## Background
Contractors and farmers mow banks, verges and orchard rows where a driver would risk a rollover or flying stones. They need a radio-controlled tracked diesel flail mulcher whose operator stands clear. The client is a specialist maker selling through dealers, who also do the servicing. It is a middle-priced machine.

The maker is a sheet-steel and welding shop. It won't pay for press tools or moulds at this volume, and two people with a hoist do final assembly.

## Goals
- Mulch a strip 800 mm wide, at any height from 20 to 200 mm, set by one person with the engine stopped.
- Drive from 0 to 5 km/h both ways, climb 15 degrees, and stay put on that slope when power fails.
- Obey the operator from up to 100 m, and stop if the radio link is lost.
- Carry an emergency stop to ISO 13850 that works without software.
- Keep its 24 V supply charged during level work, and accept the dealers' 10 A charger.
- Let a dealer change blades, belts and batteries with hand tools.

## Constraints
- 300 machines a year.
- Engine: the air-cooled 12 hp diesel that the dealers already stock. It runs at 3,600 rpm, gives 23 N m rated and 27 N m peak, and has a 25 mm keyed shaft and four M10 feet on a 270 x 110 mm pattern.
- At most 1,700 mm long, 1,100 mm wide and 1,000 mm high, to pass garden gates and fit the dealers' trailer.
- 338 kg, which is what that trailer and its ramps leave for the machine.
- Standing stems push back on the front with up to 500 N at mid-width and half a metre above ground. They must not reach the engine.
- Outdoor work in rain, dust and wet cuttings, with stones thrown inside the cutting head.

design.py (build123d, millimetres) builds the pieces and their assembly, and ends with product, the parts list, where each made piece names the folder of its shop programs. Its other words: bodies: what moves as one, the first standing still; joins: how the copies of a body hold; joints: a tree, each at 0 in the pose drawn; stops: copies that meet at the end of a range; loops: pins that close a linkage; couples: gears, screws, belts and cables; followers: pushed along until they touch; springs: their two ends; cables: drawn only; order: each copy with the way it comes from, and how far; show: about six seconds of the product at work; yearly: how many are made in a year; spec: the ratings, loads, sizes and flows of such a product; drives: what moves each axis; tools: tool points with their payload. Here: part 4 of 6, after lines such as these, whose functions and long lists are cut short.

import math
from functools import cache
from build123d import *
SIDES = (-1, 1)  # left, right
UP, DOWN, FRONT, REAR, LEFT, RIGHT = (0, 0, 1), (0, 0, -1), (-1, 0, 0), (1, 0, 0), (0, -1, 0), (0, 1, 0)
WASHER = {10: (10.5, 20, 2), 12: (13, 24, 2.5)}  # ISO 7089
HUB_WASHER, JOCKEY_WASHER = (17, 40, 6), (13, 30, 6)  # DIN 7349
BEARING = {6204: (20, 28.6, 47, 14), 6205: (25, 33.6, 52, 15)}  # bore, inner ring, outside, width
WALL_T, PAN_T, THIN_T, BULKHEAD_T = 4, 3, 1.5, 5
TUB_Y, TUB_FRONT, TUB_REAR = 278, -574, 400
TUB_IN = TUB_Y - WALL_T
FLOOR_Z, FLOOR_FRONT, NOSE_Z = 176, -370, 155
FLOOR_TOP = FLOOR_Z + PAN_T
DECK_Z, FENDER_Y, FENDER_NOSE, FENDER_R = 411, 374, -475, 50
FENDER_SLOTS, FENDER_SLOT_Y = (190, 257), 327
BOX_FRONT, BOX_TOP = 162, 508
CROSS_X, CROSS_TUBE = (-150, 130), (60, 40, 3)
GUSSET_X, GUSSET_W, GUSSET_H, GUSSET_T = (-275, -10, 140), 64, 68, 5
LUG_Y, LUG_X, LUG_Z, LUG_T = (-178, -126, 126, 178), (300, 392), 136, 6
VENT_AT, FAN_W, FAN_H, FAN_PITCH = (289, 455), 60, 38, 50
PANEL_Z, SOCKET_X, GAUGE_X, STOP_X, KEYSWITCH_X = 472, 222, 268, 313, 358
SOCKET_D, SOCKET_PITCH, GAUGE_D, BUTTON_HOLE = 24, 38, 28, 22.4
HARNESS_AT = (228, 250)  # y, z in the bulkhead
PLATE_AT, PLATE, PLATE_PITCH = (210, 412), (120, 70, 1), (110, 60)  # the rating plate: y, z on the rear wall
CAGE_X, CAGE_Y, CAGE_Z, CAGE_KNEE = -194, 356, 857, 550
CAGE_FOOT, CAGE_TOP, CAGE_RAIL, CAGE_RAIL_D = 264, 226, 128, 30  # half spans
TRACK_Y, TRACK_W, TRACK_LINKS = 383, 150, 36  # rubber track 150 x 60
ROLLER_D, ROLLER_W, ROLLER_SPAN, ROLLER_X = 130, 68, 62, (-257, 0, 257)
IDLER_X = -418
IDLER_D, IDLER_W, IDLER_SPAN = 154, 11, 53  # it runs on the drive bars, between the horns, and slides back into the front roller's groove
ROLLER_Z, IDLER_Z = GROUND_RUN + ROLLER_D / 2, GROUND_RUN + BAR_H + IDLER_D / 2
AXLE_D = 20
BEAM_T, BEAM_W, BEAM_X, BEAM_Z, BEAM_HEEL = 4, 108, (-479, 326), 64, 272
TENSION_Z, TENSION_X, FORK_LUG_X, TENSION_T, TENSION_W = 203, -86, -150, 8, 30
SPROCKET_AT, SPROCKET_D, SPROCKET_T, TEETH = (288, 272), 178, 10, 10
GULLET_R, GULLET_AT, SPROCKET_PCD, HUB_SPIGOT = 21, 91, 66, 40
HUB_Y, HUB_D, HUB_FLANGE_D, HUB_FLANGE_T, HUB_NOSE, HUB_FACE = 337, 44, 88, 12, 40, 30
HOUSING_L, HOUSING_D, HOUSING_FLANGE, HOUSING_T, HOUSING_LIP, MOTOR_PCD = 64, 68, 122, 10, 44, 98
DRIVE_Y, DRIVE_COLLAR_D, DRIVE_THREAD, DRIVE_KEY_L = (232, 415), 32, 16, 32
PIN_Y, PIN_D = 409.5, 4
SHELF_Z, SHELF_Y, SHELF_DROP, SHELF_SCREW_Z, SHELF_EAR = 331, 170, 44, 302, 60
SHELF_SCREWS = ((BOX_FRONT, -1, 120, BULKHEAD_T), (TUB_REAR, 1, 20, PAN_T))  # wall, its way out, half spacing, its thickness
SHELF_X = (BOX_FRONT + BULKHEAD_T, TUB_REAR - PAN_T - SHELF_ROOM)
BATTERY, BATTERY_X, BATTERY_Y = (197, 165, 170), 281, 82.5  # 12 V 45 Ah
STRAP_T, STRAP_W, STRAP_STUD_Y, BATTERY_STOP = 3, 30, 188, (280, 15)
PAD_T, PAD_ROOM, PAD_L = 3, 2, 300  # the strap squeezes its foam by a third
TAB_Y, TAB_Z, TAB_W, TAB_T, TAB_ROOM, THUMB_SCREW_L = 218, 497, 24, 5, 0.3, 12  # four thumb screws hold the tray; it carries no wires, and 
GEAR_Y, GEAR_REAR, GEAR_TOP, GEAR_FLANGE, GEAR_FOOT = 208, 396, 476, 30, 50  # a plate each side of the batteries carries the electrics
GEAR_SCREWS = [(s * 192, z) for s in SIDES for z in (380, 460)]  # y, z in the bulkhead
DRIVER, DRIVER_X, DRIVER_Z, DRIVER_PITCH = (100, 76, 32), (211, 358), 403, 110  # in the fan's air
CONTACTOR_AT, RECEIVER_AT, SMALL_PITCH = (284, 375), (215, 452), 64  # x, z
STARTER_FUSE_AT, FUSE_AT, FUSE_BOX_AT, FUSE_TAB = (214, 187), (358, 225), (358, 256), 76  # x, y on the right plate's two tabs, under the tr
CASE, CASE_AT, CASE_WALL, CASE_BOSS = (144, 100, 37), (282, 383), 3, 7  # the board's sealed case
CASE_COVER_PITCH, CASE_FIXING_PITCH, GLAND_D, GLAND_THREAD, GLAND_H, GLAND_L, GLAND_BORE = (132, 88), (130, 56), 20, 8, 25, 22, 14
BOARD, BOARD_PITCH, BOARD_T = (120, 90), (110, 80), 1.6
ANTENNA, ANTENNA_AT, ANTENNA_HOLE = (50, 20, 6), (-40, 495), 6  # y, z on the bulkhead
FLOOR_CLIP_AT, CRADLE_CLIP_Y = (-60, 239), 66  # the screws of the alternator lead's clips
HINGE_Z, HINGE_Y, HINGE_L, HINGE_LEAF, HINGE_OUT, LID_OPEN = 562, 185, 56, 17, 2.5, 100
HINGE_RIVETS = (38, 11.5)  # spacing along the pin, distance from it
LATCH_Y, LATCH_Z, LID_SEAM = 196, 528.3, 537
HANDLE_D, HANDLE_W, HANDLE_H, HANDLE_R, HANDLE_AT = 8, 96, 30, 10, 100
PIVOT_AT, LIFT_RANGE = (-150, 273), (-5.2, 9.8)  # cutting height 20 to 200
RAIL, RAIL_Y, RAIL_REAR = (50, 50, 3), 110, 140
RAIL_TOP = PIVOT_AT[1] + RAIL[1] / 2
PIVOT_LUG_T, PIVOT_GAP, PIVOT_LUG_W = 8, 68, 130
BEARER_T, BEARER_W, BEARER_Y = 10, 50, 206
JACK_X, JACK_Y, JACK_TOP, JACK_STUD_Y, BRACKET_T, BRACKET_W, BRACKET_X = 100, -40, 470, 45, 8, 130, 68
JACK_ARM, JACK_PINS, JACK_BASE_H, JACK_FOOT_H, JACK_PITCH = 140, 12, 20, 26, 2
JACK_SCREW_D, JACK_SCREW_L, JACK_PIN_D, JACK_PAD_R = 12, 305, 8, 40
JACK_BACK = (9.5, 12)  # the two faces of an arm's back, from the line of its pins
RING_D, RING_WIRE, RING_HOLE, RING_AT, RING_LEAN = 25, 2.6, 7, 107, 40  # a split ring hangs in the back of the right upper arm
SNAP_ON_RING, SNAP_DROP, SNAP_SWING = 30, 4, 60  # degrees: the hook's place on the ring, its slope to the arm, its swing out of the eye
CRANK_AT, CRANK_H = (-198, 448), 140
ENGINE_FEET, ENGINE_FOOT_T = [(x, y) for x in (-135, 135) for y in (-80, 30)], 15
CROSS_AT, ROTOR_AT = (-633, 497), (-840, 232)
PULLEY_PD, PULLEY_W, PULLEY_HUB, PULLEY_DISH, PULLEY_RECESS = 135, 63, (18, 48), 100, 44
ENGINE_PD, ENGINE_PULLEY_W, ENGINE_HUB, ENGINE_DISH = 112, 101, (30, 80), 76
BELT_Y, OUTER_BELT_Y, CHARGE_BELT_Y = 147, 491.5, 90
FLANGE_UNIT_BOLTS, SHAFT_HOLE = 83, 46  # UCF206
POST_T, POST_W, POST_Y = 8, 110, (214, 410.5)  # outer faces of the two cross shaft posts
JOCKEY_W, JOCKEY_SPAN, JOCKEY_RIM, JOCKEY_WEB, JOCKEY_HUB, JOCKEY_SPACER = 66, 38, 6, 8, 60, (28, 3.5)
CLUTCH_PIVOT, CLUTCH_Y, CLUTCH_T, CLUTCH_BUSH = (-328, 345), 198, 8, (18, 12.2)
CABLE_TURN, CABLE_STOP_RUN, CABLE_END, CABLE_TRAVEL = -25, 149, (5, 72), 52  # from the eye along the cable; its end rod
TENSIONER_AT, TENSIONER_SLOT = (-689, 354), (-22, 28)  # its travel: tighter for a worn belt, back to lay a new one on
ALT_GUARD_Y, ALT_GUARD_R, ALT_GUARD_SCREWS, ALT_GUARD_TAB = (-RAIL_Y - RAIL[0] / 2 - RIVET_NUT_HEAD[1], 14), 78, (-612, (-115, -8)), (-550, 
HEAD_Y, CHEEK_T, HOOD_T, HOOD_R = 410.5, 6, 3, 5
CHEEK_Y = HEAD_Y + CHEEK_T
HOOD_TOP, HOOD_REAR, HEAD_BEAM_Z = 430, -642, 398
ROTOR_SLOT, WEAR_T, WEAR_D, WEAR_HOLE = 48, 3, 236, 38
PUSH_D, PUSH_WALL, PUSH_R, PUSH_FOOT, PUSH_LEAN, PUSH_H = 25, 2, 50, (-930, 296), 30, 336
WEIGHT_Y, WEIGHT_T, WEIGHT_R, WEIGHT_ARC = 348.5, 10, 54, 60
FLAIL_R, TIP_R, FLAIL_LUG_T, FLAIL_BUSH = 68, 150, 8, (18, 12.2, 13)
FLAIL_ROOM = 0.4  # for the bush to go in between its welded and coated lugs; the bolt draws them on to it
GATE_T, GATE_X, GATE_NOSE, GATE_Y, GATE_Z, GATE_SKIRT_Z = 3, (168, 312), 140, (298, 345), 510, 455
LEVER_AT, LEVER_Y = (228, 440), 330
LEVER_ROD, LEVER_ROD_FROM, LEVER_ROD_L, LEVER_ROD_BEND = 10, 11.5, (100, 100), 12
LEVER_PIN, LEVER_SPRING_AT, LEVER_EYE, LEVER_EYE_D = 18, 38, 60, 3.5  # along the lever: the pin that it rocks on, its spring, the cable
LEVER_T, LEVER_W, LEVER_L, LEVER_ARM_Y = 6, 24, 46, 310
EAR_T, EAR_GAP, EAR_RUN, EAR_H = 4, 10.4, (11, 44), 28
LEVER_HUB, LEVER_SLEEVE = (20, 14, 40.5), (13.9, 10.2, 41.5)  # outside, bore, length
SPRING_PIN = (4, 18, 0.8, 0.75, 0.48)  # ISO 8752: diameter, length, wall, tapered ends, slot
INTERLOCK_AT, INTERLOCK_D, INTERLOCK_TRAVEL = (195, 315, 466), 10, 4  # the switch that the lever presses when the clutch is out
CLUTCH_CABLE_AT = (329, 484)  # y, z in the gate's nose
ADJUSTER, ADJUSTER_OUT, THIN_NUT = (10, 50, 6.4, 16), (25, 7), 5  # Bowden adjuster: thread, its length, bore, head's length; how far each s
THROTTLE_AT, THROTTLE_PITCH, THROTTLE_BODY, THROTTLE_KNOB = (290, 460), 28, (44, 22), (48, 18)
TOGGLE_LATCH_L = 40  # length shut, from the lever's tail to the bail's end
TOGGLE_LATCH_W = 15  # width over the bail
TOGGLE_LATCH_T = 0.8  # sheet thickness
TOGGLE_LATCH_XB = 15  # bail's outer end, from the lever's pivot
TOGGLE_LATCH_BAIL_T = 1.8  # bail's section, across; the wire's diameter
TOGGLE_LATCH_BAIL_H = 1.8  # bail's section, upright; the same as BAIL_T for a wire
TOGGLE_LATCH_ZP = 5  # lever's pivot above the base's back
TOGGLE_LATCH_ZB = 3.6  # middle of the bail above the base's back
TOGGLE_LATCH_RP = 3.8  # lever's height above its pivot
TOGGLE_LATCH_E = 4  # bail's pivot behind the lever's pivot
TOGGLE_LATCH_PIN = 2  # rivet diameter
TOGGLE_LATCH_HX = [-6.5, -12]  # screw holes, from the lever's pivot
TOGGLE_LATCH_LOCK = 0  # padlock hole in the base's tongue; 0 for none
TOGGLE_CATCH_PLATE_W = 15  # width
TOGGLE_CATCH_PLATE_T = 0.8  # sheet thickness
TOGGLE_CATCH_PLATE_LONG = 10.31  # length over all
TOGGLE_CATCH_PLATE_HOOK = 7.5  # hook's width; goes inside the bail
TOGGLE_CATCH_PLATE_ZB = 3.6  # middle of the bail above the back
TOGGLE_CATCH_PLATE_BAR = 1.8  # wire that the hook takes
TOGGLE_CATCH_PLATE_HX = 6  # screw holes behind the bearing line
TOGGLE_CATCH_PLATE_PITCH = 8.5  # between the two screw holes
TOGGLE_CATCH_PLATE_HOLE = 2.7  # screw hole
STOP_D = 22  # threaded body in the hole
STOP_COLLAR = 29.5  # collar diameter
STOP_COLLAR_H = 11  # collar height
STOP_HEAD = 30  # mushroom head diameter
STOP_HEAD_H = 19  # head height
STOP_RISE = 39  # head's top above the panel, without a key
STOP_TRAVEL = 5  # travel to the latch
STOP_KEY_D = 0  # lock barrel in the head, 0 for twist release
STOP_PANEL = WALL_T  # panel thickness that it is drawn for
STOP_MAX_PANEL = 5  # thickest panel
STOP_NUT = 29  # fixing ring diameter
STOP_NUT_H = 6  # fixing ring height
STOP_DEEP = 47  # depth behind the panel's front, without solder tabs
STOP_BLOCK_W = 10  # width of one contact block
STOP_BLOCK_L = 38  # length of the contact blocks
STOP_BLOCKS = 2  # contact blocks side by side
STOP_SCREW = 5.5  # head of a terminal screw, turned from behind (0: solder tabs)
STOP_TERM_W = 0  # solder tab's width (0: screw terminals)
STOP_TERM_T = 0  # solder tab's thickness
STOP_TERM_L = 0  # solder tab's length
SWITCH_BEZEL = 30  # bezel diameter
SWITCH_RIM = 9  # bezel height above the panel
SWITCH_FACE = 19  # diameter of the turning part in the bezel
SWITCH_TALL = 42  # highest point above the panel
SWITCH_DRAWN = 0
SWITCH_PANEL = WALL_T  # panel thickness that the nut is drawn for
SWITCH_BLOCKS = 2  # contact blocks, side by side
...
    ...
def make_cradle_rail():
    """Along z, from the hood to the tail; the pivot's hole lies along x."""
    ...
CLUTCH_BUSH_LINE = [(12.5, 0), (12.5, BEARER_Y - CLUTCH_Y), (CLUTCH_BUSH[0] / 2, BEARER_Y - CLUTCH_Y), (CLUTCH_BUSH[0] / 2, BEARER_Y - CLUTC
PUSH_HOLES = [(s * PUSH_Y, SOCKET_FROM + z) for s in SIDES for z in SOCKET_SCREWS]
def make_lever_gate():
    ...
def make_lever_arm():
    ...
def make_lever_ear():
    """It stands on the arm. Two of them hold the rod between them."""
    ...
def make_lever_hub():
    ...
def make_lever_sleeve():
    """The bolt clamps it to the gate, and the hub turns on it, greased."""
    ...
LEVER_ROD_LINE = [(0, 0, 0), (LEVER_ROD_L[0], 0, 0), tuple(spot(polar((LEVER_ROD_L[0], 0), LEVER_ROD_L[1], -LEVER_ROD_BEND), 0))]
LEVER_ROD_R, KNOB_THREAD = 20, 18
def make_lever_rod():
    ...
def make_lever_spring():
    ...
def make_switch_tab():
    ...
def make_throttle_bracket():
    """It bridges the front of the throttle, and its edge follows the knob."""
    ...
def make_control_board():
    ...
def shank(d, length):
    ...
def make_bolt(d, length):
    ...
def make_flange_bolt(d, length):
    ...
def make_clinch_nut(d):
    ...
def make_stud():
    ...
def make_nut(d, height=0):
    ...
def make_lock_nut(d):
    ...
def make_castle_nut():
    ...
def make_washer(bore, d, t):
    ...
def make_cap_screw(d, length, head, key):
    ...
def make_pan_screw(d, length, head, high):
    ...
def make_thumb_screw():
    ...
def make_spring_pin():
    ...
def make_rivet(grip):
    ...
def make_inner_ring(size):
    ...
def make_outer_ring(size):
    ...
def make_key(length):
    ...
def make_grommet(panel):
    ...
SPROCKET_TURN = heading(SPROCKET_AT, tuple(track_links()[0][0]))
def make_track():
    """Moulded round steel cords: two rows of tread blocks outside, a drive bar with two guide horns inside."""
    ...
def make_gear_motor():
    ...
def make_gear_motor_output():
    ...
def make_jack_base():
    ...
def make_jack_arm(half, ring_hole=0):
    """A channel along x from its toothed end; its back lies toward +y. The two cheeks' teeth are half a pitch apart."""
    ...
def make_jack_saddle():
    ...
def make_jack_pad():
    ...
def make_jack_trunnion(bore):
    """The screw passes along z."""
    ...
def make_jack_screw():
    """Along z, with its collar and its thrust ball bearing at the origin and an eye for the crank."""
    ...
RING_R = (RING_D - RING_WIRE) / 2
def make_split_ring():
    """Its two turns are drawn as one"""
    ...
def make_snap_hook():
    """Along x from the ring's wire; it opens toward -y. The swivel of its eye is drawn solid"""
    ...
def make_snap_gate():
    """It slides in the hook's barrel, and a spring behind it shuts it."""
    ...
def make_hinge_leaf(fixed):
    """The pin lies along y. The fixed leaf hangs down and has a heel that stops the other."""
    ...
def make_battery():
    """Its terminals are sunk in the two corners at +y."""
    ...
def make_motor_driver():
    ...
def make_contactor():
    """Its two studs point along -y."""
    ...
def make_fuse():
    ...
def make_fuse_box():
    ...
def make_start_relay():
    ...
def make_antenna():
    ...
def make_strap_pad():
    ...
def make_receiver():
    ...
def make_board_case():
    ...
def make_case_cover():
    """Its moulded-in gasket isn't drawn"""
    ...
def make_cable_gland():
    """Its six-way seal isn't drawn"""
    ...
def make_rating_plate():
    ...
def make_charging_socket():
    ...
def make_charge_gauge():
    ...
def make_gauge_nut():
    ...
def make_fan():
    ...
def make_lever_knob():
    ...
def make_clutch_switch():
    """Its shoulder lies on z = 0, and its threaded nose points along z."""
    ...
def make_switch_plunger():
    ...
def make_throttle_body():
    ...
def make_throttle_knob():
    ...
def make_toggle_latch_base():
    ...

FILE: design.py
def make_toggle_latch_lever():
    wire = max(TOGGLE_LATCH_BAIL_T, TOGGLE_LATCH_BAIL_H / 1.4)
    wide = TOGGLE_LATCH_W - 2 * wire - 2
    top = TOGGLE_LATCH_ZP + TOGGLE_LATCH_RP
    tail = TOGGLE_LATCH_XB - TOGGLE_LATCH_L
    with BuildPart() as lever:
        with BuildSketch(Plane.XZ):  # the flanges, deep at the pivots
            with Locations((0, TOGGLE_LATCH_ZP)):
                Circle(TOGGLE_LATCH_RP)
            with Locations((-TOGGLE_LATCH_E, TOGGLE_LATCH_ZB)):
                Circle(wire / 2 + TOGGLE_LATCH_T)
            with Locations((0.72 * tail, top - TOGGLE_LATCH_T)):
                Circle(TOGGLE_LATCH_T)
            make_hull()
        extrude(amount=wide / 2, both=True)
        with Locations((tail / 2, 0, top - TOGGLE_LATCH_T - 50)):
            Box(4 * TOGGLE_LATCH_L, wide - 2 * TOGGLE_LATCH_T, 100, mode=Mode.SUBTRACT)
        with Locations((50, 0, top)):
            Box(100, wide - 2 * TOGGLE_LATCH_T, 4 * TOGGLE_LATCH_T, mode=Mode.SUBTRACT)
        with BuildSketch(Plane.XZ):  # the finger tab, bent up a little
            Polygon((0.7 * tail, top - TOGGLE_LATCH_T), (0.85 * tail, top - TOGGLE_LATCH_T), (tail, top + TOGGLE_LATCH_T), (tail, top + 2 * TOGGLE_LATCH_T), (0.85 * tail, top), (0.7 * tail, top), align=None)
        extrude(amount=wide / 2, both=True)
        fillet(lever.edges().filter_by(Axis.Z).group_by(Axis.X)[0], wide / 7)
        with Locations(Location((0, 0, TOGGLE_LATCH_ZP), (90, 0, 0))):
            Cylinder(TOGGLE_LATCH_PIN / 2 + 0.05, 2 * wide, mode=Mode.SUBTRACT)
        with Locations(Location((-TOGGLE_LATCH_E, 0, TOGGLE_LATCH_ZB), (90, 0, 0))):
            Cylinder(wire / 2 + 0.05, 2 * wide, mode=Mode.SUBTRACT)
        if TOGGLE_LATCH_LOCK:  # slot for the padlock's tongue
            near = sum(TOGGLE_LATCH_HX) / 2 + TOGGLE_LATCH_LOCK / 2 + 3.5
            far = -math.hypot(sum(TOGGLE_LATCH_HX) / 2, TOGGLE_LATCH_RP + TOGGLE_LATCH_LOCK / 2 + 1) - TOGGLE_LATCH_LOCK / 2 - 2.5
            with Locations(((near + far) / 2, 0, top)):
                Box(near - far, TOGGLE_LATCH_T + 1, 4 * TOGGLE_LATCH_T, mode=Mode.SUBTRACT)
    return lever.part


def make_toggle_latch_bail():
    wire = max(TOGGLE_LATCH_BAIL_T, TOGGLE_LATCH_BAIL_H / 1.4)
    y = (TOGGLE_LATCH_W - TOGGLE_LATCH_BAIL_T) / 2
    back = -TOGGLE_LATCH_E - wire / 2
    with BuildPart() as bail:
        with BuildLine():
            path = FilletPolyline((back, -y, TOGGLE_LATCH_ZB), (TOGGLE_LATCH_XB - TOGGLE_LATCH_BAIL_T / 2, -y, TOGGLE_LATCH_ZB), (TOGGLE_LATCH_XB - TOGGLE_LATCH_BAIL_T / 2, y, TOGGLE_LATCH_ZB), (back, y, TOGGLE_LATCH_ZB), radius=1.3 * wire)
        with BuildSketch(Plane((back, -y, TOGGLE_LATCH_ZB), x_dir=(0, 1, 0), z_dir=(1, 0, 0))):
            if TOGGLE_LATCH_BAIL_T == TOGGLE_LATCH_BAIL_H:
                Circle(TOGGLE_LATCH_BAIL_T / 2)
            else:
                Rectangle(TOGGLE_LATCH_BAIL_T, TOGGLE_LATCH_BAIL_H)
        sweep(path=path)
        for side in (-1, 1):  # the ends turn in, through the lever's flanges
            with Locations(Location((-TOGGLE_LATCH_E, side * (TOGGLE_LATCH_W / 2 - wire - 1 - TOGGLE_LATCH_T + y) / 2, TOGGLE_LATCH_ZB), (90, 0, 0))):
                Cylinder(wire / 2, y - (TOGGLE_LATCH_W / 2 - wire - 1 - TOGGLE_LATCH_T))
    return bail.part


def make_toggle_catch_plate_plate():
    rear = TOGGLE_CATCH_PLATE_LONG - TOGGLE_CATCH_PLATE_T
    top = TOGGLE_CATCH_PLATE_ZB + 0.75 * TOGGLE_CATCH_PLATE_BAR  # where the hook starts to curl over the bail
    with BuildPart() as plate:
        with Locations(((rear + 0.2) / 2, 0, TOGGLE_CATCH_PLATE_T / 2)):
            Box(rear - 0.2, TOGGLE_CATCH_PLATE_W, TOGGLE_CATCH_PLATE_T)
        fillet(plate.edges().filter_by(Axis.Z), 1.5 * TOGGLE_CATCH_PLATE_T)
        with BuildSketch(Plane.XZ):  # the hook, bent up from the plate
            with Locations((-TOGGLE_CATCH_PLATE_T / 2, top / 2 + TOGGLE_CATCH_PLATE_T / 2)):
                Rectangle(TOGGLE_CATCH_PLATE_T, top - TOGGLE_CATCH_PLATE_T)
            with Locations((0, TOGGLE_CATCH_PLATE_T)):
                Circle(TOGGLE_CATCH_PLATE_T)
            with Locations((TOGGLE_CATCH_PLATE_BAR, top)):
                Circle(TOGGLE_CATCH_PLATE_BAR + TOGGLE_CATCH_PLATE_T)
                Circle(TOGGLE_CATCH_PLATE_BAR, mode=Mode.SUBTRACT)
            with Locations((TOGGLE_CATCH_PLATE_BAR + 50, top)):
                Rectangle(100, 6 * TOGGLE_CATCH_PLATE_BAR, mode=Mode.SUBTRACT)
            with Locations((TOGGLE_CATCH_PLATE_BAR / 2, top - 1.5 * TOGGLE_CATCH_PLATE_BAR)):
                Rectangle(TOGGLE_CATCH_PLATE_BAR, 3 * TOGGLE_CATCH_PLATE_BAR, mode=Mode.SUBTRACT)
            with Locations((TOGGLE_CATCH_PLATE_T, TOGGLE_CATCH_PLATE_T / 2)):
                Rectangle(2 * TOGGLE_CATCH_PLATE_T, TOGGLE_CATCH_PLATE_T)
        extrude(amount=TOGGLE_CATCH_PLATE_HOOK / 2, both=True)
        with Locations((TOGGLE_CATCH_PLATE_HX, -TOGGLE_CATCH_PLATE_PITCH / 2, TOGGLE_CATCH_PLATE_T), (TOGGLE_CATCH_PLATE_HX, TOGGLE_CATCH_PLATE_PITCH / 2, TOGGLE_CATCH_PLATE_T)):
            Hole(TOGGLE_CATCH_PLATE_HOLE / 2)
    return plate.part


def make_stop_body():
    with BuildPart() as body:
        Cylinder(STOP_COLLAR / 2, STOP_COLLAR_H, align=(Align.CENTER, Align.CENTER, Align.MIN))
        fillet(body.edges().group_by(Axis.Z)[-1], 1.2)
        Cylinder(STOP_D / 2, STOP_MAX_PANEL + STOP_NUT_H + 2, rotation=(180, 0, 0), align=(Align.CENTER, Align.CENTER, Align.MIN))
        with Locations((0, 0, STOP_COLLAR_H)):
            Cylinder(0.41 * STOP_D + 0.15, 2 * STOP_TRAVEL + 2, mode=Mode.SUBTRACT)  # the head's stem slides here
    return body.part


def make_stop_head():
    with BuildPart() as head:
        with Locations((0, 0, STOP_RISE - STOP_HEAD_H / 2)):
            Cylinder(STOP_HEAD / 2, STOP_HEAD_H)
        fillet(head.edges().group_by(Axis.Z)[-1], 0.5 * STOP_HEAD_H)
        fillet(head.edges().group_by(Axis.Z)[0], 1.5)
        with Locations((0, 0, STOP_COLLAR_H - 0.8)):
            Cylinder(0.41 * STOP_D, STOP_RISE - STOP_COLLAR_H - 2, align=(Align.CENTER, Align.CENTER, Align.MIN))
        if STOP_KEY_D:
            with Locations((0, 0, STOP_RISE - 1)):
                Cylinder(STOP_KEY_D / 2, 5, align=(Align.CENTER, Align.CENTER, Align.MIN))
            with Locations((0, 0, STOP_RISE + 4)):
                Box(2, 0.55 * STOP_KEY_D, 6, mode=Mode.SUBTRACT)  # keyway
        else:
            with BuildSketch(Plane.XY.offset(STOP_RISE)):  # arrows that show the way to turn
                for a in (0, 120, 240):
                    SlotArc(CenterArc((0, 0), 0.19 * STOP_HEAD, a, 60), 0.035 * STOP_HEAD)
                    with Locations(Location((0.19 * STOP_HEAD * math.cos(math.radians(a)), 0.19 * STOP_HEAD * math.sin(math.radians(a)), 0), (0, 0, a + 30))):
                        RegularPolygon(0.07 * STOP_HEAD, 3)
            extrude(amount=-0.7, mode=Mode.SUBTRACT)
    return head.part


def make_stop_nut():
    with BuildPart() as nut:
        with Locations((0, 0, -STOP_PANEL - STOP_NUT_H / 2)):
            Cylinder(STOP_NUT / 2, STOP_NUT_H)
            with PolarLocations(STOP_NUT / 2, 12):
                Cylinder(0.05 * STOP_NUT, STOP_NUT_H, mode=Mode.SUBTRACT)
            Cylinder(STOP_D / 2, STOP_NUT_H, mode=Mode.SUBTRACT)
    return nut.part


def make_stop_contacts():
    top = -STOP_MAX_PANEL - STOP_NUT_H - 2
    with BuildPart() as contacts:
        with Locations((0, 0, top - 3)):
            Box(STOP_COLLAR, STOP_COLLAR, 6)  # coupling on the body's end
        fillet(contacts.edges().filter_by(Axis.Z), 2)
        with Locations((0, 0, (top - 6 - STOP_DEEP) / 2)):
            with GridLocations(STOP_BLOCK_W, 0, STOP_BLOCKS, 1):
                Box(STOP_BLOCK_W - 0.3, STOP_BLOCK_L, STOP_DEEP + top - 6)
        if STOP_SCREW:
            with GridLocations(STOP_BLOCK_W, STOP_BLOCK_L, STOP_BLOCKS, 2):
                with Locations((0, 0, 8 - STOP_DEEP)):
                    Box(4.5, 12, 4.5, mode=Mode.SUBTRACT)  # the wire goes in at the block's end
            with GridLocations(STOP_BLOCK_W, STOP_BLOCK_L - 10, STOP_BLOCKS, 2):
                with Locations((0, 0, -STOP_DEEP)):
                    Cylinder(STOP_SCREW / 2 + 0.5, 6, mode=Mode.SUBTRACT)
                with Locations((0, 0, 2.2 - STOP_DEEP)):
                    Cylinder(STOP_SCREW / 2, 2.4)  # terminal screw, sunk
                with Locations((0, 0, 1 - STOP_DEEP)):
                    Box(STOP_SCREW, 1, 1.6, mode=Mode.SUBTRACT)
        else:
            with Locations((0, 0, -STOP_DEEP - STOP_TERM_L / 2)):
                with GridLocations(STOP_BLOCK_W, STOP_BLOCK_L - 1.6 * STOP_TERM_W, STOP_BLOCKS, 2):
                    Box(STOP_TERM_W, STOP_TERM_T, STOP_TERM_L)
    return contacts.part


def make_switch_head():
    with BuildPart() as head:
        with Locations((0, 0, SWITCH_RIM / 2)):
            Cylinder(SWITCH_BEZEL / 2, SWITCH_RIM)
        chamfer(head.edges().group_by(Axis.Z)[-1], 1.5)
        with Locations((0, 0, -8)):
            Cylinder(11, 16)  # M22 barrel through the panel
        with Locations((0, 11.5, -0.4 * SWITCH_PANEL)):
            Box(3, 2.4, 0.8 * SWITCH_PANEL)  # lug that sits in the hole's notch
        with Locations((0, 0, SWITCH_RIM / 2 + 1)):
            Cylinder(SWITCH_FACE / 2 + 0.15, SWITCH_RIM - 2, mode=Mode.SUBTRACT)  # pocket for the turning part
        with Locations((0, 0, -9)):
            Cylinder(8, 14, mode=Mode.SUBTRACT)
        with Locations((0, 0, -15)):
            Box(3, 22, 2, mode=Mode.SUBTRACT)  # the carrier's tongue lies in this slot
    return head.part


def make_switch_nut():
    with BuildPart() as nut:
        with Locations((0, 0, -SWITCH_PANEL - 2.5)):
            Cylinder(14.3, 5)
            Cylinder(11, 5, mode=Mode.SUBTRACT)
            with PolarLocations(14.6, 12):
                Cylinder(1.2, 5, mode=Mode.SUBTRACT)  # grips for the ring spanner
    return nut.part


def make_switch_lock():
    with BuildPart() as lock:
        with Locations((0, 0, SWITCH_RIM / 2 + 1.75)):
            Cylinder(SWITCH_FACE / 2, SWITCH_RIM - 0.5)
        chamfer(lock.edges().group_by(Axis.Z)[-1], 0.6)
        with Locations((0, 0, (SWITCH_RIM + SWITCH_TALL) / 2 - 6)):
            Box(2, 8, SWITCH_TALL - SWITCH_RIM - 12)  # the key's blade
        with BuildSketch(Plane.YZ):
            with Locations((0, SWITCH_TALL - 10)):
                RectangleRounded(24, 20, 7)
            with Locations((0, SWITCH_TALL - 5)):
                Circle(2.5, mode=Mode.SUBTRACT)  # for a key ring
        extrude(amount=3, both=True)  # its moulded head
    return lock.part.rotate(Axis.Z, SWITCH_DRAWN)


def make_switch_contacts():
    deep = SWITCH_DEPTH - 20
    with BuildPart() as block:
        with Locations((0, 0, -16)):
            Box(30, 34, 8)  # carrier, clamped on the barrel
        with Locations((0, 0, -14)):
            Cylinder(11, 4, mode=Mode.SUBTRACT)
        with Locations((0, 0, -15)):
            Box(3, 24, 2)
        with Locations((0, 0, -20 - deep / 2)):
            with GridLocations(20, 1, SWITCH_BLOCKS, 1):
                Box(9.8, 40, deep)
        with Locations((0, 0, -SWITCH_DEPTH)):
            with GridLocations(20, 30, SWITCH_BLOCKS, 2):
                Cylinder(3.3, 8, mode=Mode.SUBTRACT)
        with Locations((0, 0, -SWITCH_DEPTH + 3)):
            with GridLocations(20, 30, SWITCH_BLOCKS, 2):
                Cylinder(2.9, 2)  # terminal screws
                with Locations((0, 0, -1)):
                    Box(5, 0.8, 1.2, mode=Mode.SUBTRACT)
        with Locations((0, 0, -SWITCH_DEPTH + 8)):
            with GridLocations(20, 40, SWITCH_BLOCKS, 2):
                Box(5, 8, 4, mode=Mode.SUBTRACT)  # wire entries
    return block.part


def make_ucf_housing():
    with BuildPart() as housing:
        with BuildSketch():
            RectangleRounded(UCF_A, UCF_A, (UCF_A - UCF_E) / 2)
        extrude(amount=UCF_G)
        fillet(housing.edges().group_by(Axis.Z)[-1], 1.5)
        with Locations((0, 0, UCF_G)):
            Cone(UCF_W / 2 - 0.5, 0.46 * UCF_W, UCF_HUB - UCF_G, align=(Align.CENTER, Align.CENTER, Align.MIN))
        with Locations(Pos(0, 0, (UCF_G + UCF_HUB) / 2 + 1) * Rot(0, 0, -90) * Rot(0, 90, 0)):  # the grease nipple
            Cylinder(3.5, UCF_W / 2 + 4, align=(Align.CENTER, Align.CENTER, Align.MIN))
            Cylinder(2.2, UCF_W / 2 + 8, align=(Align.CENTER, Align.CENTER, Align.MIN))
        with Locations((0, 0, UCF_I)):
            Sphere(UCF_SEAT / 2 + 0.05, mode=Mode.SUBTRACT)  # the insert swivels in this seat
        with Locations((0, 0, UCF_I / 2)):
            Box(UCF_SEAT + 0.1, UCF_BO + 0.6, UCF_I, mode=Mode.SUBTRACT)  # the insert goes in here, turned on edge
        Cylinder(0.42 * UCF_A, 0.7 * UCF_G, mode=Mode.SUBTRACT)  # the back is hollow
        with GridLocations(UCF_E, UCF_E, 2, 2):
            Cylinder(UCF_HOLE / 2, 3 * UCF_G, mode=Mode.SUBTRACT)
    return housing.part


def make_ucf_outer_ring():
    with BuildPart() as ring:
        Sphere(UCF_SEAT / 2)
        Cylinder(UCF_SEAT, UCF_BO, mode=Mode.INTERSECT)
        Cylinder(UCF_RIM / 2 + 0.05, UCF_BO, mode=Mode.SUBTRACT)
        with Locations((0, 0, -UCF_BO / 2), (0, 0, UCF_BO / 2)):
            Cylinder(0.2 * UCF_RIM + 0.3 * UCF_SEAT, 2.4, mode=Mode.SUBTRACT)  # the seals lie a little deep
    return Pos(0, 0, UCF_I) * ring.part


def make_ucf_inner_ring():
    with BuildPart() as ring:
        with Locations((0, 0, UCF_I - UCF_SHORT + UCF_B / 2)):
            Cylinder(UCF_RIM / 2, UCF_B)
        chamfer(ring.edges().filter_by(GeomType.CIRCLE), 0.6)
        Cylinder(UCF_BORE / 2, 3 * UCF_B, mode=Mode.SUBTRACT)
        add([rod((0, 0, UCF_GRUB_Z), (*polar((0, 0), UCF_RIM, turn), UCF_GRUB_Z), UCF_GRUB) for turn in UCF_GRUB_TURNS], mode=Mode.SUBTRACT)
    return ring.part


def make_grub_screw():
    with BuildPart() as screw:
        revolve(shank(UCF_GRUB, UCF_GRUB_L), Axis.Z)
        with BuildSketch():
            RegularPolygon(UCF_KEY / 2, 6, major_radius=False)
        extrude(amount=-2, mode=Mode.SUBTRACT)
    return screw.part


def make_p_clip_band():
    r, b = P_CLIP_D / 2 + P_CLIP_LINER + P_CLIP_T / 2, P_CLIP_BEND + P_CLIP_T / 2  # to the middle of the band: the loop, the upper leg's bend
    zl, zu = r + P_CLIP_T / 2, 1.5 * P_CLIP_T + 0.2
    fall = math.asin((zl - zu - b) / (r + b))
    xb = (r + b) * math.cos(fall)
    deg = math.degrees(fall)
    with BuildPart() as band:
        with BuildLine(Plane.XZ) as path:
            Line((P_CLIP_END, P_CLIP_T / 2), (0, P_CLIP_T / 2))
            CenterArc((0, zl), r, -90, -270 - deg)
            CenterArc((xb, zu + b), b, 180 - deg, 90 + deg)
            Line((xb, zu), (P_CLIP_END, zu))
        with BuildSketch(Plane(origin=(P_CLIP_END, 0, P_CLIP_T / 2), x_dir=(0, 1, 0), z_dir=(-1, 0, 0))):
            Rectangle(P_CLIP_W, P_CLIP_T)
        sweep(path=path.line)
        with Locations((P_CLIP_HX, 0)):
            Cylinder(P_CLIP_HOLE / 2, 10, mode=Mode.SUBTRACT)
        fillet(band.edges().filter_by(Axis.Z).group_by(Axis.X)[-1], 0.4 * P_CLIP_W)  # the legs' rounded ends
    return band.part


def make_p_clip_liner():
    r = P_CLIP_D / 2 + P_CLIP_LINER  # the band's inside
    zl = r + P_CLIP_T
    with BuildPart() as liner:
        with BuildSketch(Plane.YZ) as channel:  # a channel that grips the band's edges
            with Locations((0, (P_CLIP_T + P_CLIP_LINER - 0.8) / 2)):
                Rectangle(P_CLIP_WIDE, P_CLIP_T + P_CLIP_LINER + 0.8)
            with Locations((0, P_CLIP_T / 2)):
                Rectangle(P_CLIP_W + 0.1, P_CLIP_T + 0.1, mode=Mode.SUBTRACT)
            with Locations((0, -0.5)):
                Rectangle(P_CLIP_W - 4, 1.2, mode=Mode.SUBTRACT)
        extrude(amount=P_CLIP_RUN)
        revolve(channel.sketch, axis=Axis((0, 0, zl), (0, 1, 0)), revolution_arc=P_CLIP_ARC)
        split(bisect_by=Plane.XY)  # the screw presses the lips flat on the face below
    return liner.part


def make_cotter_pin():
    gap = 0.01 * COTTER_D  # half the play between the legs
    r = (COTTER_C - COTTER_D) / 2 + gap  # inside of the eye
    h = COTTER_B - COTTER_C / 2  # its centre
    r_foot = (h * h + gap * gap - r * r) / (2 * (r - gap))
    x, z = (r_foot + gap) * r / (r_foot + r), r_foot * h / (r_foot + r)
    with BuildPart() as pin:
        for side, length in ((1, COTTER_L + COTTER_A), (-1, COTTER_L)):
            with BuildSketch() as section:  # half-round wire, the flat inside
                Circle(COTTER_D / 2)
                with Locations((side * (gap - COTTER_D), 0)):
                    Rectangle(2 * COTTER_D, 2 * COTTER_D, mode=Mode.SUBTRACT)
            bend, turn = COTTER_D, math.radians(COTTER_OPEN)
            x_bent, z_bent = side * (gap + bend - bend * math.cos(turn)), -COTTER_PIN - bend * math.sin(turn)
            tail = length - COTTER_PIN - bend * turn
            with BuildLine(Plane.XZ) as leg:
                Line((side * gap, 0), (side * gap, -COTTER_PIN))
                TangentArc((side * gap, -COTTER_PIN), (x_bent, z_bent), tangent=(0, -1))
                Line((x_bent, z_bent), (x_bent + side * tail * math.sin(turn), z_bent - tail * math.cos(turn)))
            sweep(section.sketch, path=leg.line)
        with BuildLine(Plane.XZ) as eye_line:
            foot = TangentArc((-gap, 0), (-x, z), tangent=(0, 1))
            eye = TangentArc((-x, z), (x, z), tangent=foot % 1)
            TangentArc((x, z), (gap, 0), tangent=eye % 1)
        sweep(section.sketch, path=eye_line.line)
    return pin.part


# ---- Where the repeated pieces go ----
WHEELS = [((x, ROLLER_Z), s, ROLLER_SPAN) for s in SIDES for x in ROLLER_X] + [((IDLER_X, IDLER_Z), s, IDLER_SPAN) for s in SIDES]
JOCKEYS = [(CLUTCH_AT, BELT_Y), (TENSIONER_AT, OUTER_BELT_Y)]
WEIGHTS = [(s * WEIGHT_Y, (FLAILS[k][1] + FLAILS[k + 1][1]) / 2 + turn) for s, k in zip(SIDES, (0, -2)) for turn in (0, 180)]  # y, angle
FLAIL_OUT = (FLAIL_BUSH[2] + FLAIL_ROOM) / 2 + FLAIL_LUG_T
UNITS = [(ROTOR_AT, -CHEEK_Y, -1), (ROTOR_AT, CHEEK_Y, 1), (CROSS_AT, POST_Y[0], -1), (CROSS_AT, POST_Y[1], 1)]  # axis, the face it stands on, the way it looks
UNIT_BOLTS = [(p, y - s * (CHEEK_T + WEAR_T), y + s * UCF_G, -s) for at, y, s in UNITS[:2] for p in square_of(at, FLANGE_UNIT_BOLTS)]  # axis, head's face, nut's face, head's side
UNIT_BOLTS += [(p, y + s * UCF_G, y - s * POST_T, s) for at, y, s in UNITS[2:] for p in square_of(at, FLANGE_UNIT_BOLTS)]
SHAFT_ENDS = [(CROSS_AT, CROSS_Y[0], -1), (CROSS_AT, CROSS_Y[1], 1), (ROTOR_AT, CROSS_Y[1], 1)]  # axis, shoulder, the way it looks
HUB_FACES = [(at, y + s * (PULLEY_HUB[1] - PULLEY_HUB[0]), s) for at, y, s in SHAFT_ENDS] + [(CRANK_AT, ENGINE_PULLEY_Y + ENGINE_HUB[1], 1)]
TENSION_NUTS = [(TENSION_X - TENSION_T / 2, FRONT), (FORK_LUG_X + TENSION_T / 2, REAR), (FORK_LUG_X - TENSION_T / 2, FRONT)]

JACK_ARMS = [(s, z, rise) for z, rise in zip(JACK_PIN_Z, (-1, 1)) for s in SIDES]
HINGE_AT = (BOX_FRONT - HINGE_OUT, HINGE_Z)
CLUTCH_BUSH_END = BEARER_Y - CLUTCH_BUSH_LINE[-1][1]
CLUTCH_PLANE = CLUTCH_Y - CLUTCH_T / 2
ADJUSTERS = [((GATE_NOSE + GATE_T, *CLUTCH_CABLE_AT), FRONT, GATE_T), (spot(CABLE_STOP_AT, CLUTCH_PLANE), way(CABLE_TURN), WALL_T)]  # the wall's far face, the sheath's side, wall
THROTTLE_POINT = spot(THROTTLE_AT, GATE_Y[1])
LEVER_SLEEVE_END = GATE_Y[1] - GATE_T - LEVER_SLEEVE[2]
LEVER_PIN_POINT, LEVER_SEAT = spot(polar(LEVER_AT, LEVER_PIN, LEVER_TURN), LEVER_Y), polar(LEVER_AT, LEVER_SPRING_AT, LEVER_TURN)
ALT_GUARD_NUTS = [((ALT_GUARD_SCREWS[0], y, HEAD_BEAM_Z), UP) for y in ALT_GUARD_SCREWS[1]] + [(spot(ALT_GUARD_TAB, -RAIL_Y - RAIL[0] / 2), LEFT)]
CLIPS = [((*FLOOR_CLIP_AT, FLOOR_TOP), UP), ((CRANK_AT[0] + ENGINE_FEET[0][0], CRADLE_CLIP_Y, RAIL_TOP), DOWN)]  # the screw's foot, the way it looks


def across(at, y, s):
    """The place of a round piece on an axis across the machine, looking to side s."""
    return facing(spot(at, y), (0, s, 0))


def jack_arm_place(s, z, rise):
    y, up = polar((0, 0), 1, JACK_ANGLE)
    return facing((JACK_X, JACK_Y + s * JACK_PINS, z), (-s * rise, 0, 0), (0, s * y, rise * up))


RING_PLACE = jack_arm_place(*JACK_ARMS[1]) * Pos(polar((RING_AT, sum(JACK_BACK) / 2), RING_R, RING_LEAN))
SNAP_PLACE = RING_PLACE * Pos(polar((0, 0), RING_R, SNAP_ON_RING)) * Rot(0, 0, -SNAP_DROP) * Rot(-90, 0, 0)
SNAP_BACK, SNAP_AXIS = (tuple(direction) for direction in (-SNAP_PLACE.x_axis.direction, SNAP_PLACE.z_axis.direction))


if __name__ == "__main__":
    engine = Pos(spot(CRANK_AT, 0))
    push_bar = Location(spot(PUSH_FOOT, 0), (0, -PUSH_LEAN, 0))
    lever = side(LEVER_Y, polar(LEVER_AT, LEVER_ROD_FROM, LEVER_TURN), LEVER_TURN)
    interlock = facing(INTERLOCK_AT, REAR)
    latches = [facing((TUB_REAR, s * LATCH_Y, LATCH_Z), REAR, UP) for s in SIDES]
    units = [across(at, y, s) * Rot(0, 0, 90 - 90 * s) for at, y, s in UNITS]
    wheel_bearings = [across(at, s * TRACK_Y + e * span / 2, -e) for at, s, span in WHEELS for e in SIDES]
    jockey_bearings = [across(at, y + e * JOCKEY_SPAN / 2, -e) for at, y in JOCKEYS for e in SIDES]
    axle_bearings = [outward(s, SPROCKET_AT, y) for s in SIDES for y in (TUB_Y, DRIVE_COLLAR[1])]
    stop, key_switch = (outward(-1, (x, PANEL_Z), TUB_Y) for x in (STOP_X, KEYSWITCH_X))
    jack_foot = Pos(JACK_X, JACK_Y, JACK_PIN_Z[1])
    jack_left, jack_right = (across((JACK_X, JACK_ELBOW[1]), JACK_Y + s * JACK_ELBOW[0], 1) for s in SIDES)
    sprocket = lambda s, y: outward(s, SPROCKET_AT, y, SPROCKET_TURN)
    clips = [facing(at, out, RIGHT) * Pos(-P_CLIP_HX, 0, 0) for at, out in CLIPS]
    case, fuse_box = facing(spot(CASE_AT, -GEAR_Y), LEFT), Location((*FUSE_BOX_AT, GEAR_TOP), (0, 0, 90))
    mounts = [*(across(at, GEAR_Y, 1) for at in RIGHT_GEAR_HOLES), *(Pos(*at, GEAR_TOP) for at in FUSE_HOLES), *(across(at, -GEAR_Y, -1) for at in RECEIVER_HOLES)]
    case_screws = [*(across(at, PAN_T - GEAR_Y, 1) for at in corners_of(CASE_FIXING_PITCH, CASE_AT)), *(case * Pos(*at, CASE[2] + CASE_WALL) for at in corners_of(CASE_COVER_PITCH))]
    clamps = [push_bar * facing((0, *at), REAR) for at in PUSH_HOLES]
    flail = lambda y, a, s: across(polar(ROTOR_AT, FLAIL_R, a), y, s)

    def each(piece, places):
        return [place * piece for place in places]

    assembly = Compound(children=[
        Pos() * make_tub_pan(),  # Tub pan
        side(-TUB_IN) * make_left_tub_side(),  # Left tub side
        side(TUB_Y) * make_right_tub_side(),  # Right tub side
        facing((BOX_FRONT, 0, 0), REAR) * make_bulkhead(),  # Bulkhead
        *each(make_fender(), [Location((0, 0, DECK_Z), (180, 0, 0)), Pos(0, 0, DECK_Z - WALL_T)]),  # Fender
        *each(make_cross_tube(), [side(0, (x, FLOOR_Z - CROSS_TUBE[1] / 2)) for x in CROSS_X]),  # Cross tube
        *each(make_gusset(), [facing((x - s * GUSSET_T / 2, s * TUB_Y, FLOOR_TOP), (s, 0, 0), (0, s, 0)) for s in SIDES for x in GUSSET_X]),  # Gusset
        *each(make_rear_lug(), [side(y + LUG_T / 2) for y in LUG_Y]),  # Rear lug
        Pos() * make_belly_plate(),  # Belly plate
        *each(make_pivot_foot(), [Pos(PIVOT_AT[0], s * RAIL_Y, FLOOR_TOP) for s in SIDES]),  # Pivot foot
        *each(make_flange_bolt(10, 16), [facing((*at, FLOOR_Z), DOWN) for at in PIVOT_FOOT_BOLTS]),  # Pivot foot bolt
        *each(make_pivot_lug(), [side(s * RAIL_Y + e * (PIVOT_GAP + PIVOT_LUG_T) / 2 + PIVOT_LUG_T / 2, PIVOT_AT) for s in SIDES for e in SIDES]),  # Pivot lug
        Pos(0, JACK_Y, 0) * make_jack_bracket(),  # Jack bracket
        *each(make_cage_hoop(), [Pos(CAGE_X, s * CAGE_Y, 0) for s in SIDES]),  # Cage hoop
        *each(make_cage_rail(), [facing((CAGE_X + s * CAGE_RAIL, 0, CAGE_Z), REAR) for s in SIDES]),  # Cage rail

        *each(make_track_beam(), [Pos(0, s * TRACK_Y, 0) for s in SIDES]),  # Track beam
        *each(make_beam_lug(), [facing((TENSION_X, s * TRACK_Y, TENSION_Z), REAR) for s in SIDES]),  # Beam lug
        *each(make_idler_fork(), [Pos(0, s * TRACK_Y, 0) for s in SIDES]),  # Idler fork
        *each(make_fork_lug(), [facing((FORK_LUG_X, s * TRACK_Y, TENSION_Z), REAR) for s in SIDES]),  # Fork lug
        *each(make_bolt(12, 160), [facing((TENSION_X + TENSION_T / 2, s * TRACK_Y, TENSION_Z), REAR) for s in SIDES]),  # Tension bolt
        *each(make_nut(12), [facing((x, s * TRACK_Y, TENSION_Z), look) for s in SIDES for x, look in TENSION_NUTS]),  # Tension nut
        *each(make_roller(), [side(s * TRACK_Y, at) for at, s, _ in WHEELS[:-2]]),  # Roller
        *each(make_idler(), [side(s * TRACK_Y, at) for at, s, _ in WHEELS[-2:]]),  # Idler
        *each(make_outer_ring(6205), wheel_bearings),  # Wheel bearing outer ring
        *each(make_inner_ring(6205), wheel_bearings),  # Wheel bearing inner ring
        *each(make_roller_spacer(), [side(s * TRACK_Y + span / 2 - BEARING[6205][3], at) for at, s, span in WHEELS[:-2]]),  # Roller spacer
        *each(make_idler_spacer(), [side(s * TRACK_Y + span / 2 - BEARING[6205][3], at) for at, s, span in WHEELS[-2:]]),  # Idler spacer
        *each(make_axle_spacer(), wheel_bearings),  # Axle spacer
        *each(make_bolt(AXLE_D, 140), [outward(s, at, TRACK_Y + BEAM_W / 2) for at, s, _ in WHEELS]),  # Axle bolt
        *each(make_lock_nut(AXLE_D), [across(at, s * (TRACK_Y - BEAM_W / 2), -s) for at, s, _ in WHEELS]),  # Axle nut
        *each(make_gear_motor(), [outward(s, SPROCKET_AT, 0) for s in SIDES]),  # Track motor
        *each(make_gear_motor_output(), [sprocket(s, 0) for s in SIDES]),  # Track motor output
        *each(make_axle_housing(), [outward(s, SPROCKET_AT, TUB_Y) for s in SIDES]),  # Axle housing
        *each(make_flange_bolt(10, 25), [outward(s, at, TUB_Y + HOUSING_T) for s in SIDES for at in MOTOR_BOLTS]),  # Motor bolt
        *each(make_outer_ring(6205), axle_bearings),  # Axle bearing outer ring
        *each(make_inner_ring(6205), axle_bearings),  # Axle bearing inner ring
        *each(make_drive_axle(), [sprocket(s, 0) for s in SIDES]),  # Drive axle
        *each(make_key(DRIVE_KEY_L), [sprocket(s, y) * key_floor() for s in SIDES for y in DRIVE_KEYS]),  # Axle key
        *each(make_sprocket_hub(), [sprocket(s, HUB_Y) for s in SIDES]),  # Sprocket hub
        *each(make_sprocket(), [sprocket(s, SPROCKET_Y) for s in SIDES]),  # Sprocket
        *each(make_flange_bolt(10, 20), [sprocket(s, HUB_Y + HUB_L) * place for s in SIDES for place in PolarLocations(SPROCKET_PCD / 2, 4, 45)]),  # Sprocket bolt
        *each(make_washer(*HUB_WASHER), [sprocket(s, HUB_Y + HUB_L) for s in SIDES]),  # Hub washer
        *each(make_castle_nut(), [sprocket(s, HUB_Y + HUB_L + HUB_WASHER[2]) for s in SIDES]),  # Castle nut
        *each(make_cotter_pin(), [sprocket(s, PIN_Y) * facing((COTTER_PIN / 2, 0, 0), REAR) for s in SIDES]),  # Split pin
        *each(make_track(), [side(s * TRACK_Y) for s in SIDES]),  # Track

        Pos() * make_battery_shelf(),  # Battery shelf
        *each(make_battery_stop(), [facing((BATTERY_X + s * (BATTERY[0] / 2 + 0.5), 0, SHELF_Z), (s, 0, 0), (0, s, 0)) for s in SIDES]),  # Battery stop
        *each(make_clinch_nut(6), [facing((x - out * PAN_T, s * y, SHELF_SCREW_Z), (-out, 0, 0)) for x, (_, out, y, _) in zip(SHELF_X, SHELF_SCREWS) for s in SIDES]),  # Shelf nut
        *each(make_flange_bolt(6, 12), [facing((x, s * y, SHELF_SCREW_Z), (out, 0, 0)) for x, out, y, _ in SHELF_SCREWS for s in SIDES]),  # Shelf screw
        *each(make_stud(), [Pos(*at, SHELF_Z - PAN_T) for at in STRAP_STUDS] + [Pos(*FLOOR_CLIP_AT, FLOOR_Z)]),  # Stud
        *each(make_battery(), [Location((BATTERY_X, s * BATTERY_Y, SHELF_Z), (0, 0, 90 - 90 * s)) for s in SIDES]),  # Battery
        Pos(BATTERY_X, 0, SHELF_Z + PAN_T) * make_battery_strap(),  # Battery strap
        Pos(BATTERY_X, 0, SHELF_Z + BATTERY[2] + PAD_ROOM) * make_strap_pad(),  # Strap pad
        *each(make_lock_nut(6), [Pos(*at, SHELF_Z + PAN_T + STRAP_T) for at in STRAP_STUDS] + [Pos(*FLOOR_CLIP_AT, FLOOR_TOP + P_CLIP_LEGS)]),  # Stud nut
        Pos() * make_left_gear_plate(),  # Left gear plate
        Pos() * make_right_gear_plate(),  # Right gear plate
        *each(make_clinch_nut(6), [facing((BOX_FRONT + BULKHEAD_T + PAN_T, *at), REAR) for at in GEAR_SCREWS]),  # Gear plate nut
        *each(make_flange_bolt(6, 12), [facing((BOX_FRONT, *at), FRONT) for at in GEAR_SCREWS]),  # Gear plate screw
        Pos() * make_tray(),  # Tray
        *each(make_tray_tab(), [standing((x - out * (t + TAB_ROOM), y, TAB_Z), (-out, 0, 0), UP) for x, y, out, t in TRAY_SCREWS]),  # Tray tab
        *each(make_thumb_screw(), [facing((x, y, TAB_Z), (out, 0, 0)) for x, y, out, _ in TRAY_SCREWS]),  # Tray screw
        facing((TUB_REAR, *PLATE_AT), REAR) * make_rating_plate(),  # Rating plate
        *each(make_rivet(PAN_T + PLATE[2]), [facing((TUB_REAR + PLATE[2], *at), REAR) for at in PLATE_RIVETS]),  # Plate rivet
        facing((BOX_FRONT, *HARNESS_AT), REAR) * make_grommet(BULKHEAD_T),  # Bulkhead grommet
        *each(make_motor_driver(), [across((x, DRIVER_Z), GEAR_Y, 1) for x in DRIVER_X]),  # Motor driver
        across(CONTACTOR_AT, GEAR_Y, 1) * make_contactor(),  # Contactor
        Location((*STARTER_FUSE_AT, GEAR_TOP), (0, 0, 90)) * make_fuse(),  # Starter fuse
        Location((*FUSE_AT, GEAR_TOP), (0, 0, 90)) * make_fuse(),  # Main fuse
        fuse_box * make_fuse_box(),  # Fuse box
        fuse_box * make_start_relay(),  # Start relay
        facing(spot(RECEIVER_AT, -GEAR_Y), LEFT, DOWN) * make_receiver(),  # Receiver
        facing((BOX_FRONT, *ANTENNA_AT), FRONT) * make_antenna(),  # Antenna
        *each(make_clinch_nut(4), [place * facing((0, 0, -PAN_T), DOWN) for place in mounts]),  # Mounting nut
        *each(make_pan_screw(4, 8, 8, 3.1), [place * Pos(0, 0, 2) for place in mounts]),  # Mounting screw
        *each(make_p_clip_band(), clips),  # Clip band
        *each(make_p_clip_liner(), clips),  # Clip liner
        clips[1] * Pos(P_CLIP_HX, 0, P_CLIP_LEGS) * make_flange_bolt(6, 12),  # Clip screw
        case * make_board_case(),  # Board case
        case * Pos(0, 0, CASE[2]) * make_case_cover(),  # Case cover
        *each(make_pan_screw(4, 8, 8, 3.1), case_screws),  # Case screw
        *each(make_cable_gland(), [case * facing((s * CASE[0] / 2, 0, GLAND_H), (s, 0, 0)) for s in SIDES]),  # Cable gland
        case * Pos(0, 0, CASE_BOSS) * make_control_board(),  # Control board
        *each(make_pan_screw(3, 6, 5.6, 2.4), [case * Pos(*at, CASE_BOSS + BOARD_T) for at in BOARD_HOLES]),  # Board screw
        Pos() * make_lid(),  # Lid
        *each(make_hinge_leaf(True), [Pos(spot(HINGE_AT, s * HINGE_Y)) for s in SIDES]),  # Hinge fixed leaf
        *each(make_hinge_leaf(False), [Pos(spot(HINGE_AT, s * HINGE_Y)) for s in SIDES]),  # Hinge lid leaf
        *each(make_rivet(THIN_T + 1), [facing((BOX_FRONT - 1, y, HINGE_Z + e * HINGE_RIVETS[1]), FRONT) for e in SIDES for y in HINGE_HOLES]),  # Hinge rivet
        *each(make_toggle_latch_base(), latches),  # Latch base
        *each(make_toggle_latch_lever(), latches),  # Latch lever
        *each(make_toggle_latch_bail(), latches),  # Latch bail
        *each(make_toggle_catch_plate_plate(), [place * Pos(CATCH_Z - LATCH_Z, 0, 0) for place in latches]),  # Latch catch
        *each(make_rivet(THIN_T + TOGGLE_LATCH_T), [facing((TUB_REAR + TOGGLE_LATCH_T, y, z), REAR) for y, z in LATCH_HOLES + CATCH_HOLES]),  # Latch rivet
        facing(spot(HANDLE_FOOT, 0), LID_NORMAL, RIGHT) * make_handle(),  # Handle
        *each(make_pan_screw(4, 8, 8, 3.1), [facing(spot(polar(HANDLE_FOOT, THIN_T, LID_SLOPE - 90), s * HANDLE_W / 2), way(LID_SLOPE - 90)) for s in SIDES]),  # Handle screw
        outward(-1, (SOCKET_X, PANEL_Z), TUB_Y) * make_charging_socket(),  # Charging socket
        *each(make_pan_screw(4, 8, 8, 3.1), [outward(-1, (SOCKET_X + e * SOCKET_PITCH / 2, PANEL_Z), TUB_Y + 3) for e in SIDES]),  # Socket screw
        outward(-1, (GAUGE_X, PANEL_Z), TUB_Y) * make_charge_gauge(),  # Charge gauge
        across((GAUGE_X, PANEL_Z), -TUB_IN, 1) * make_gauge_nut(),  # Gauge nut
        stop * make_stop_body(),  # Stop button body
        stop * make_stop_head(),  # Stop button head
        stop * make_stop_nut(),  # Stop button nut
        stop * make_stop_contacts(),  # Stop button contacts
        key_switch * make_switch_head(),  # Key switch head
        key_switch * make_switch_lock(),  # Key switch lock
        key_switch * make_switch_nut(),  # Key switch nut
        key_switch * make_switch_contacts(),  # Key switch contacts
        across(VENT_AT, TUB_IN, -1) * make_fan(),  # Fan
        *each(make_pan_screw(4, 12, 8, 3.1), [across(at, TUB_Y, 1) for at in square_of(VENT_AT, FAN_PITCH)]),  # Fan screw

        Pos() * make_lever_gate(),  # Lever gate
        *each(make_bolt(8, 20), [Pos(x, FENDER_SLOT_Y - 3, DECK_Z + GATE_T) for x in FENDER_SLOTS]),  # Gate bolt
        *each(make_lock_nut(8), [facing((x, FENDER_SLOT_Y - 3, DECK_Z - WALL_T), DOWN) for x in FENDER_SLOTS]),  # Gate nut
        side(LEVER_ARM_Y, LEVER_AT, LEVER_TURN) * make_lever_arm(),  # Lever arm
        *each(make_lever_ear(), [facing(spot(polar(LEVER_AT, s * (EAR_GAP + EAR_T) / 2, LEVER_TURN + 90), LEVER_ARM_Y), way(LEVER_TURN + 90), way(LEVER_TURN)) for s in SIDES]),  # Lever ear
        across(LEVER_AT, LEVER_SLEEVE_END + (LEVER_SLEEVE[2] - LEVER_HUB[2]) / 2, 1) * make_lever_hub(),  # Lever hub
        lever * make_lever_rod(),  # Lever rod
        lever * Location(LEVER_ROD_LINE[-1], (0, 90 + LEVER_ROD_BEND, 0)) * Pos(0, 0, -KNOB_THREAD) * make_lever_knob(),  # Lever knob
        facing(LEVER_PIN_POINT, way(LEVER_TURN + 90)) * Pos(0, 0, SPRING_PIN[1] / 2) * make_spring_pin(),  # Lever pin
        across(LEVER_SEAT, LEVER_ARM_Y, 1) * make_lever_spring(),  # Lever spring
        side(LEVER_ARM_Y - LEVER_T, LEVER_SEAT) * make_cap_screw(6, 12, 10, 5),  # Spring pilot
        across(LEVER_AT, GATE_Y[1], 1) * make_flange_bolt(10, 60),  # Lever bolt
        across(LEVER_AT, LEVER_SLEEVE_END, 1) * make_lever_sleeve(),  # Lever sleeve
        side(LEVER_SLEEVE_END, LEVER_AT) * make_washer(*WASHER[10]),  # Lever washer
        side(LEVER_SLEEVE_END - WASHER[10][2], LEVER_AT) * make_lock_nut(10),  # Lever nut
        interlock * make_switch_tab(),  # Switch tab
        interlock * make_clutch_switch(),  # Clutch switch
        interlock * make_switch_plunger(),  # Clutch switch plunger
        interlock * Pos(0, 0, GATE_T) * make_nut(INTERLOCK_D, THIN_NUT),  # Clutch switch nut
        Pos() * make_throttle_bracket(),  # Throttle bracket
        facing(THROTTLE_POINT, RIGHT) * make_throttle_body(),  # Throttle body
        facing(THROTTLE_POINT, RIGHT) * make_throttle_knob(),  # Throttle knob
        *each(make_lock_nut(6), [side(GATE_Y[1] - GATE_T, at) for at in THROTTLE_STUDS]),  # Throttle nut

        Pos(JACK_X, JACK_Y, JACK_TOP) * make_jack_base(),  # Jack base
        *each(make_jack_arm(18, RING_HOLE), [jack_arm_place(*arm) for arm in JACK_ARMS[:2]]),  # Jack upper arm
        *each(make_jack_arm(14.7), [jack_arm_place(*arm) for arm in JACK_ARMS[2:]]),  # Jack lower arm
        jack_foot * make_jack_saddle(),  # Jack saddle
        jack_foot * make_jack_pad(),  # Jack pad
        jack_left * make_jack_trunnion(JACK_SCREW_D),  # Jack nut
        jack_right * make_jack_trunnion(JACK_SCREW_D + 0.2),  # Jack collar
        jack_right * make_jack_screw(),  # Jack screw
        *each(make_lock_nut(8), [Pos(JACK_X, JACK_Y + s * JACK_STUD_Y, JACK_TOP + BRACKET_T) for s in SIDES]),  # Jack stud nut
        RING_PLACE * make_split_ring(),  # Split ring
        SNAP_PLACE * make_snap_hook(),  # Snap hook
        SNAP_PLACE * make_snap_gate(),  # Snap hook gate

        *each(make_cradle_rail(), [facing(((RAIL_REAR + HOOD_REAR) / 2, s * RAIL_Y, PIVOT_AT[1]), REAR, (0, -s, 0)) for s in SIDES]),  # Cradle rail
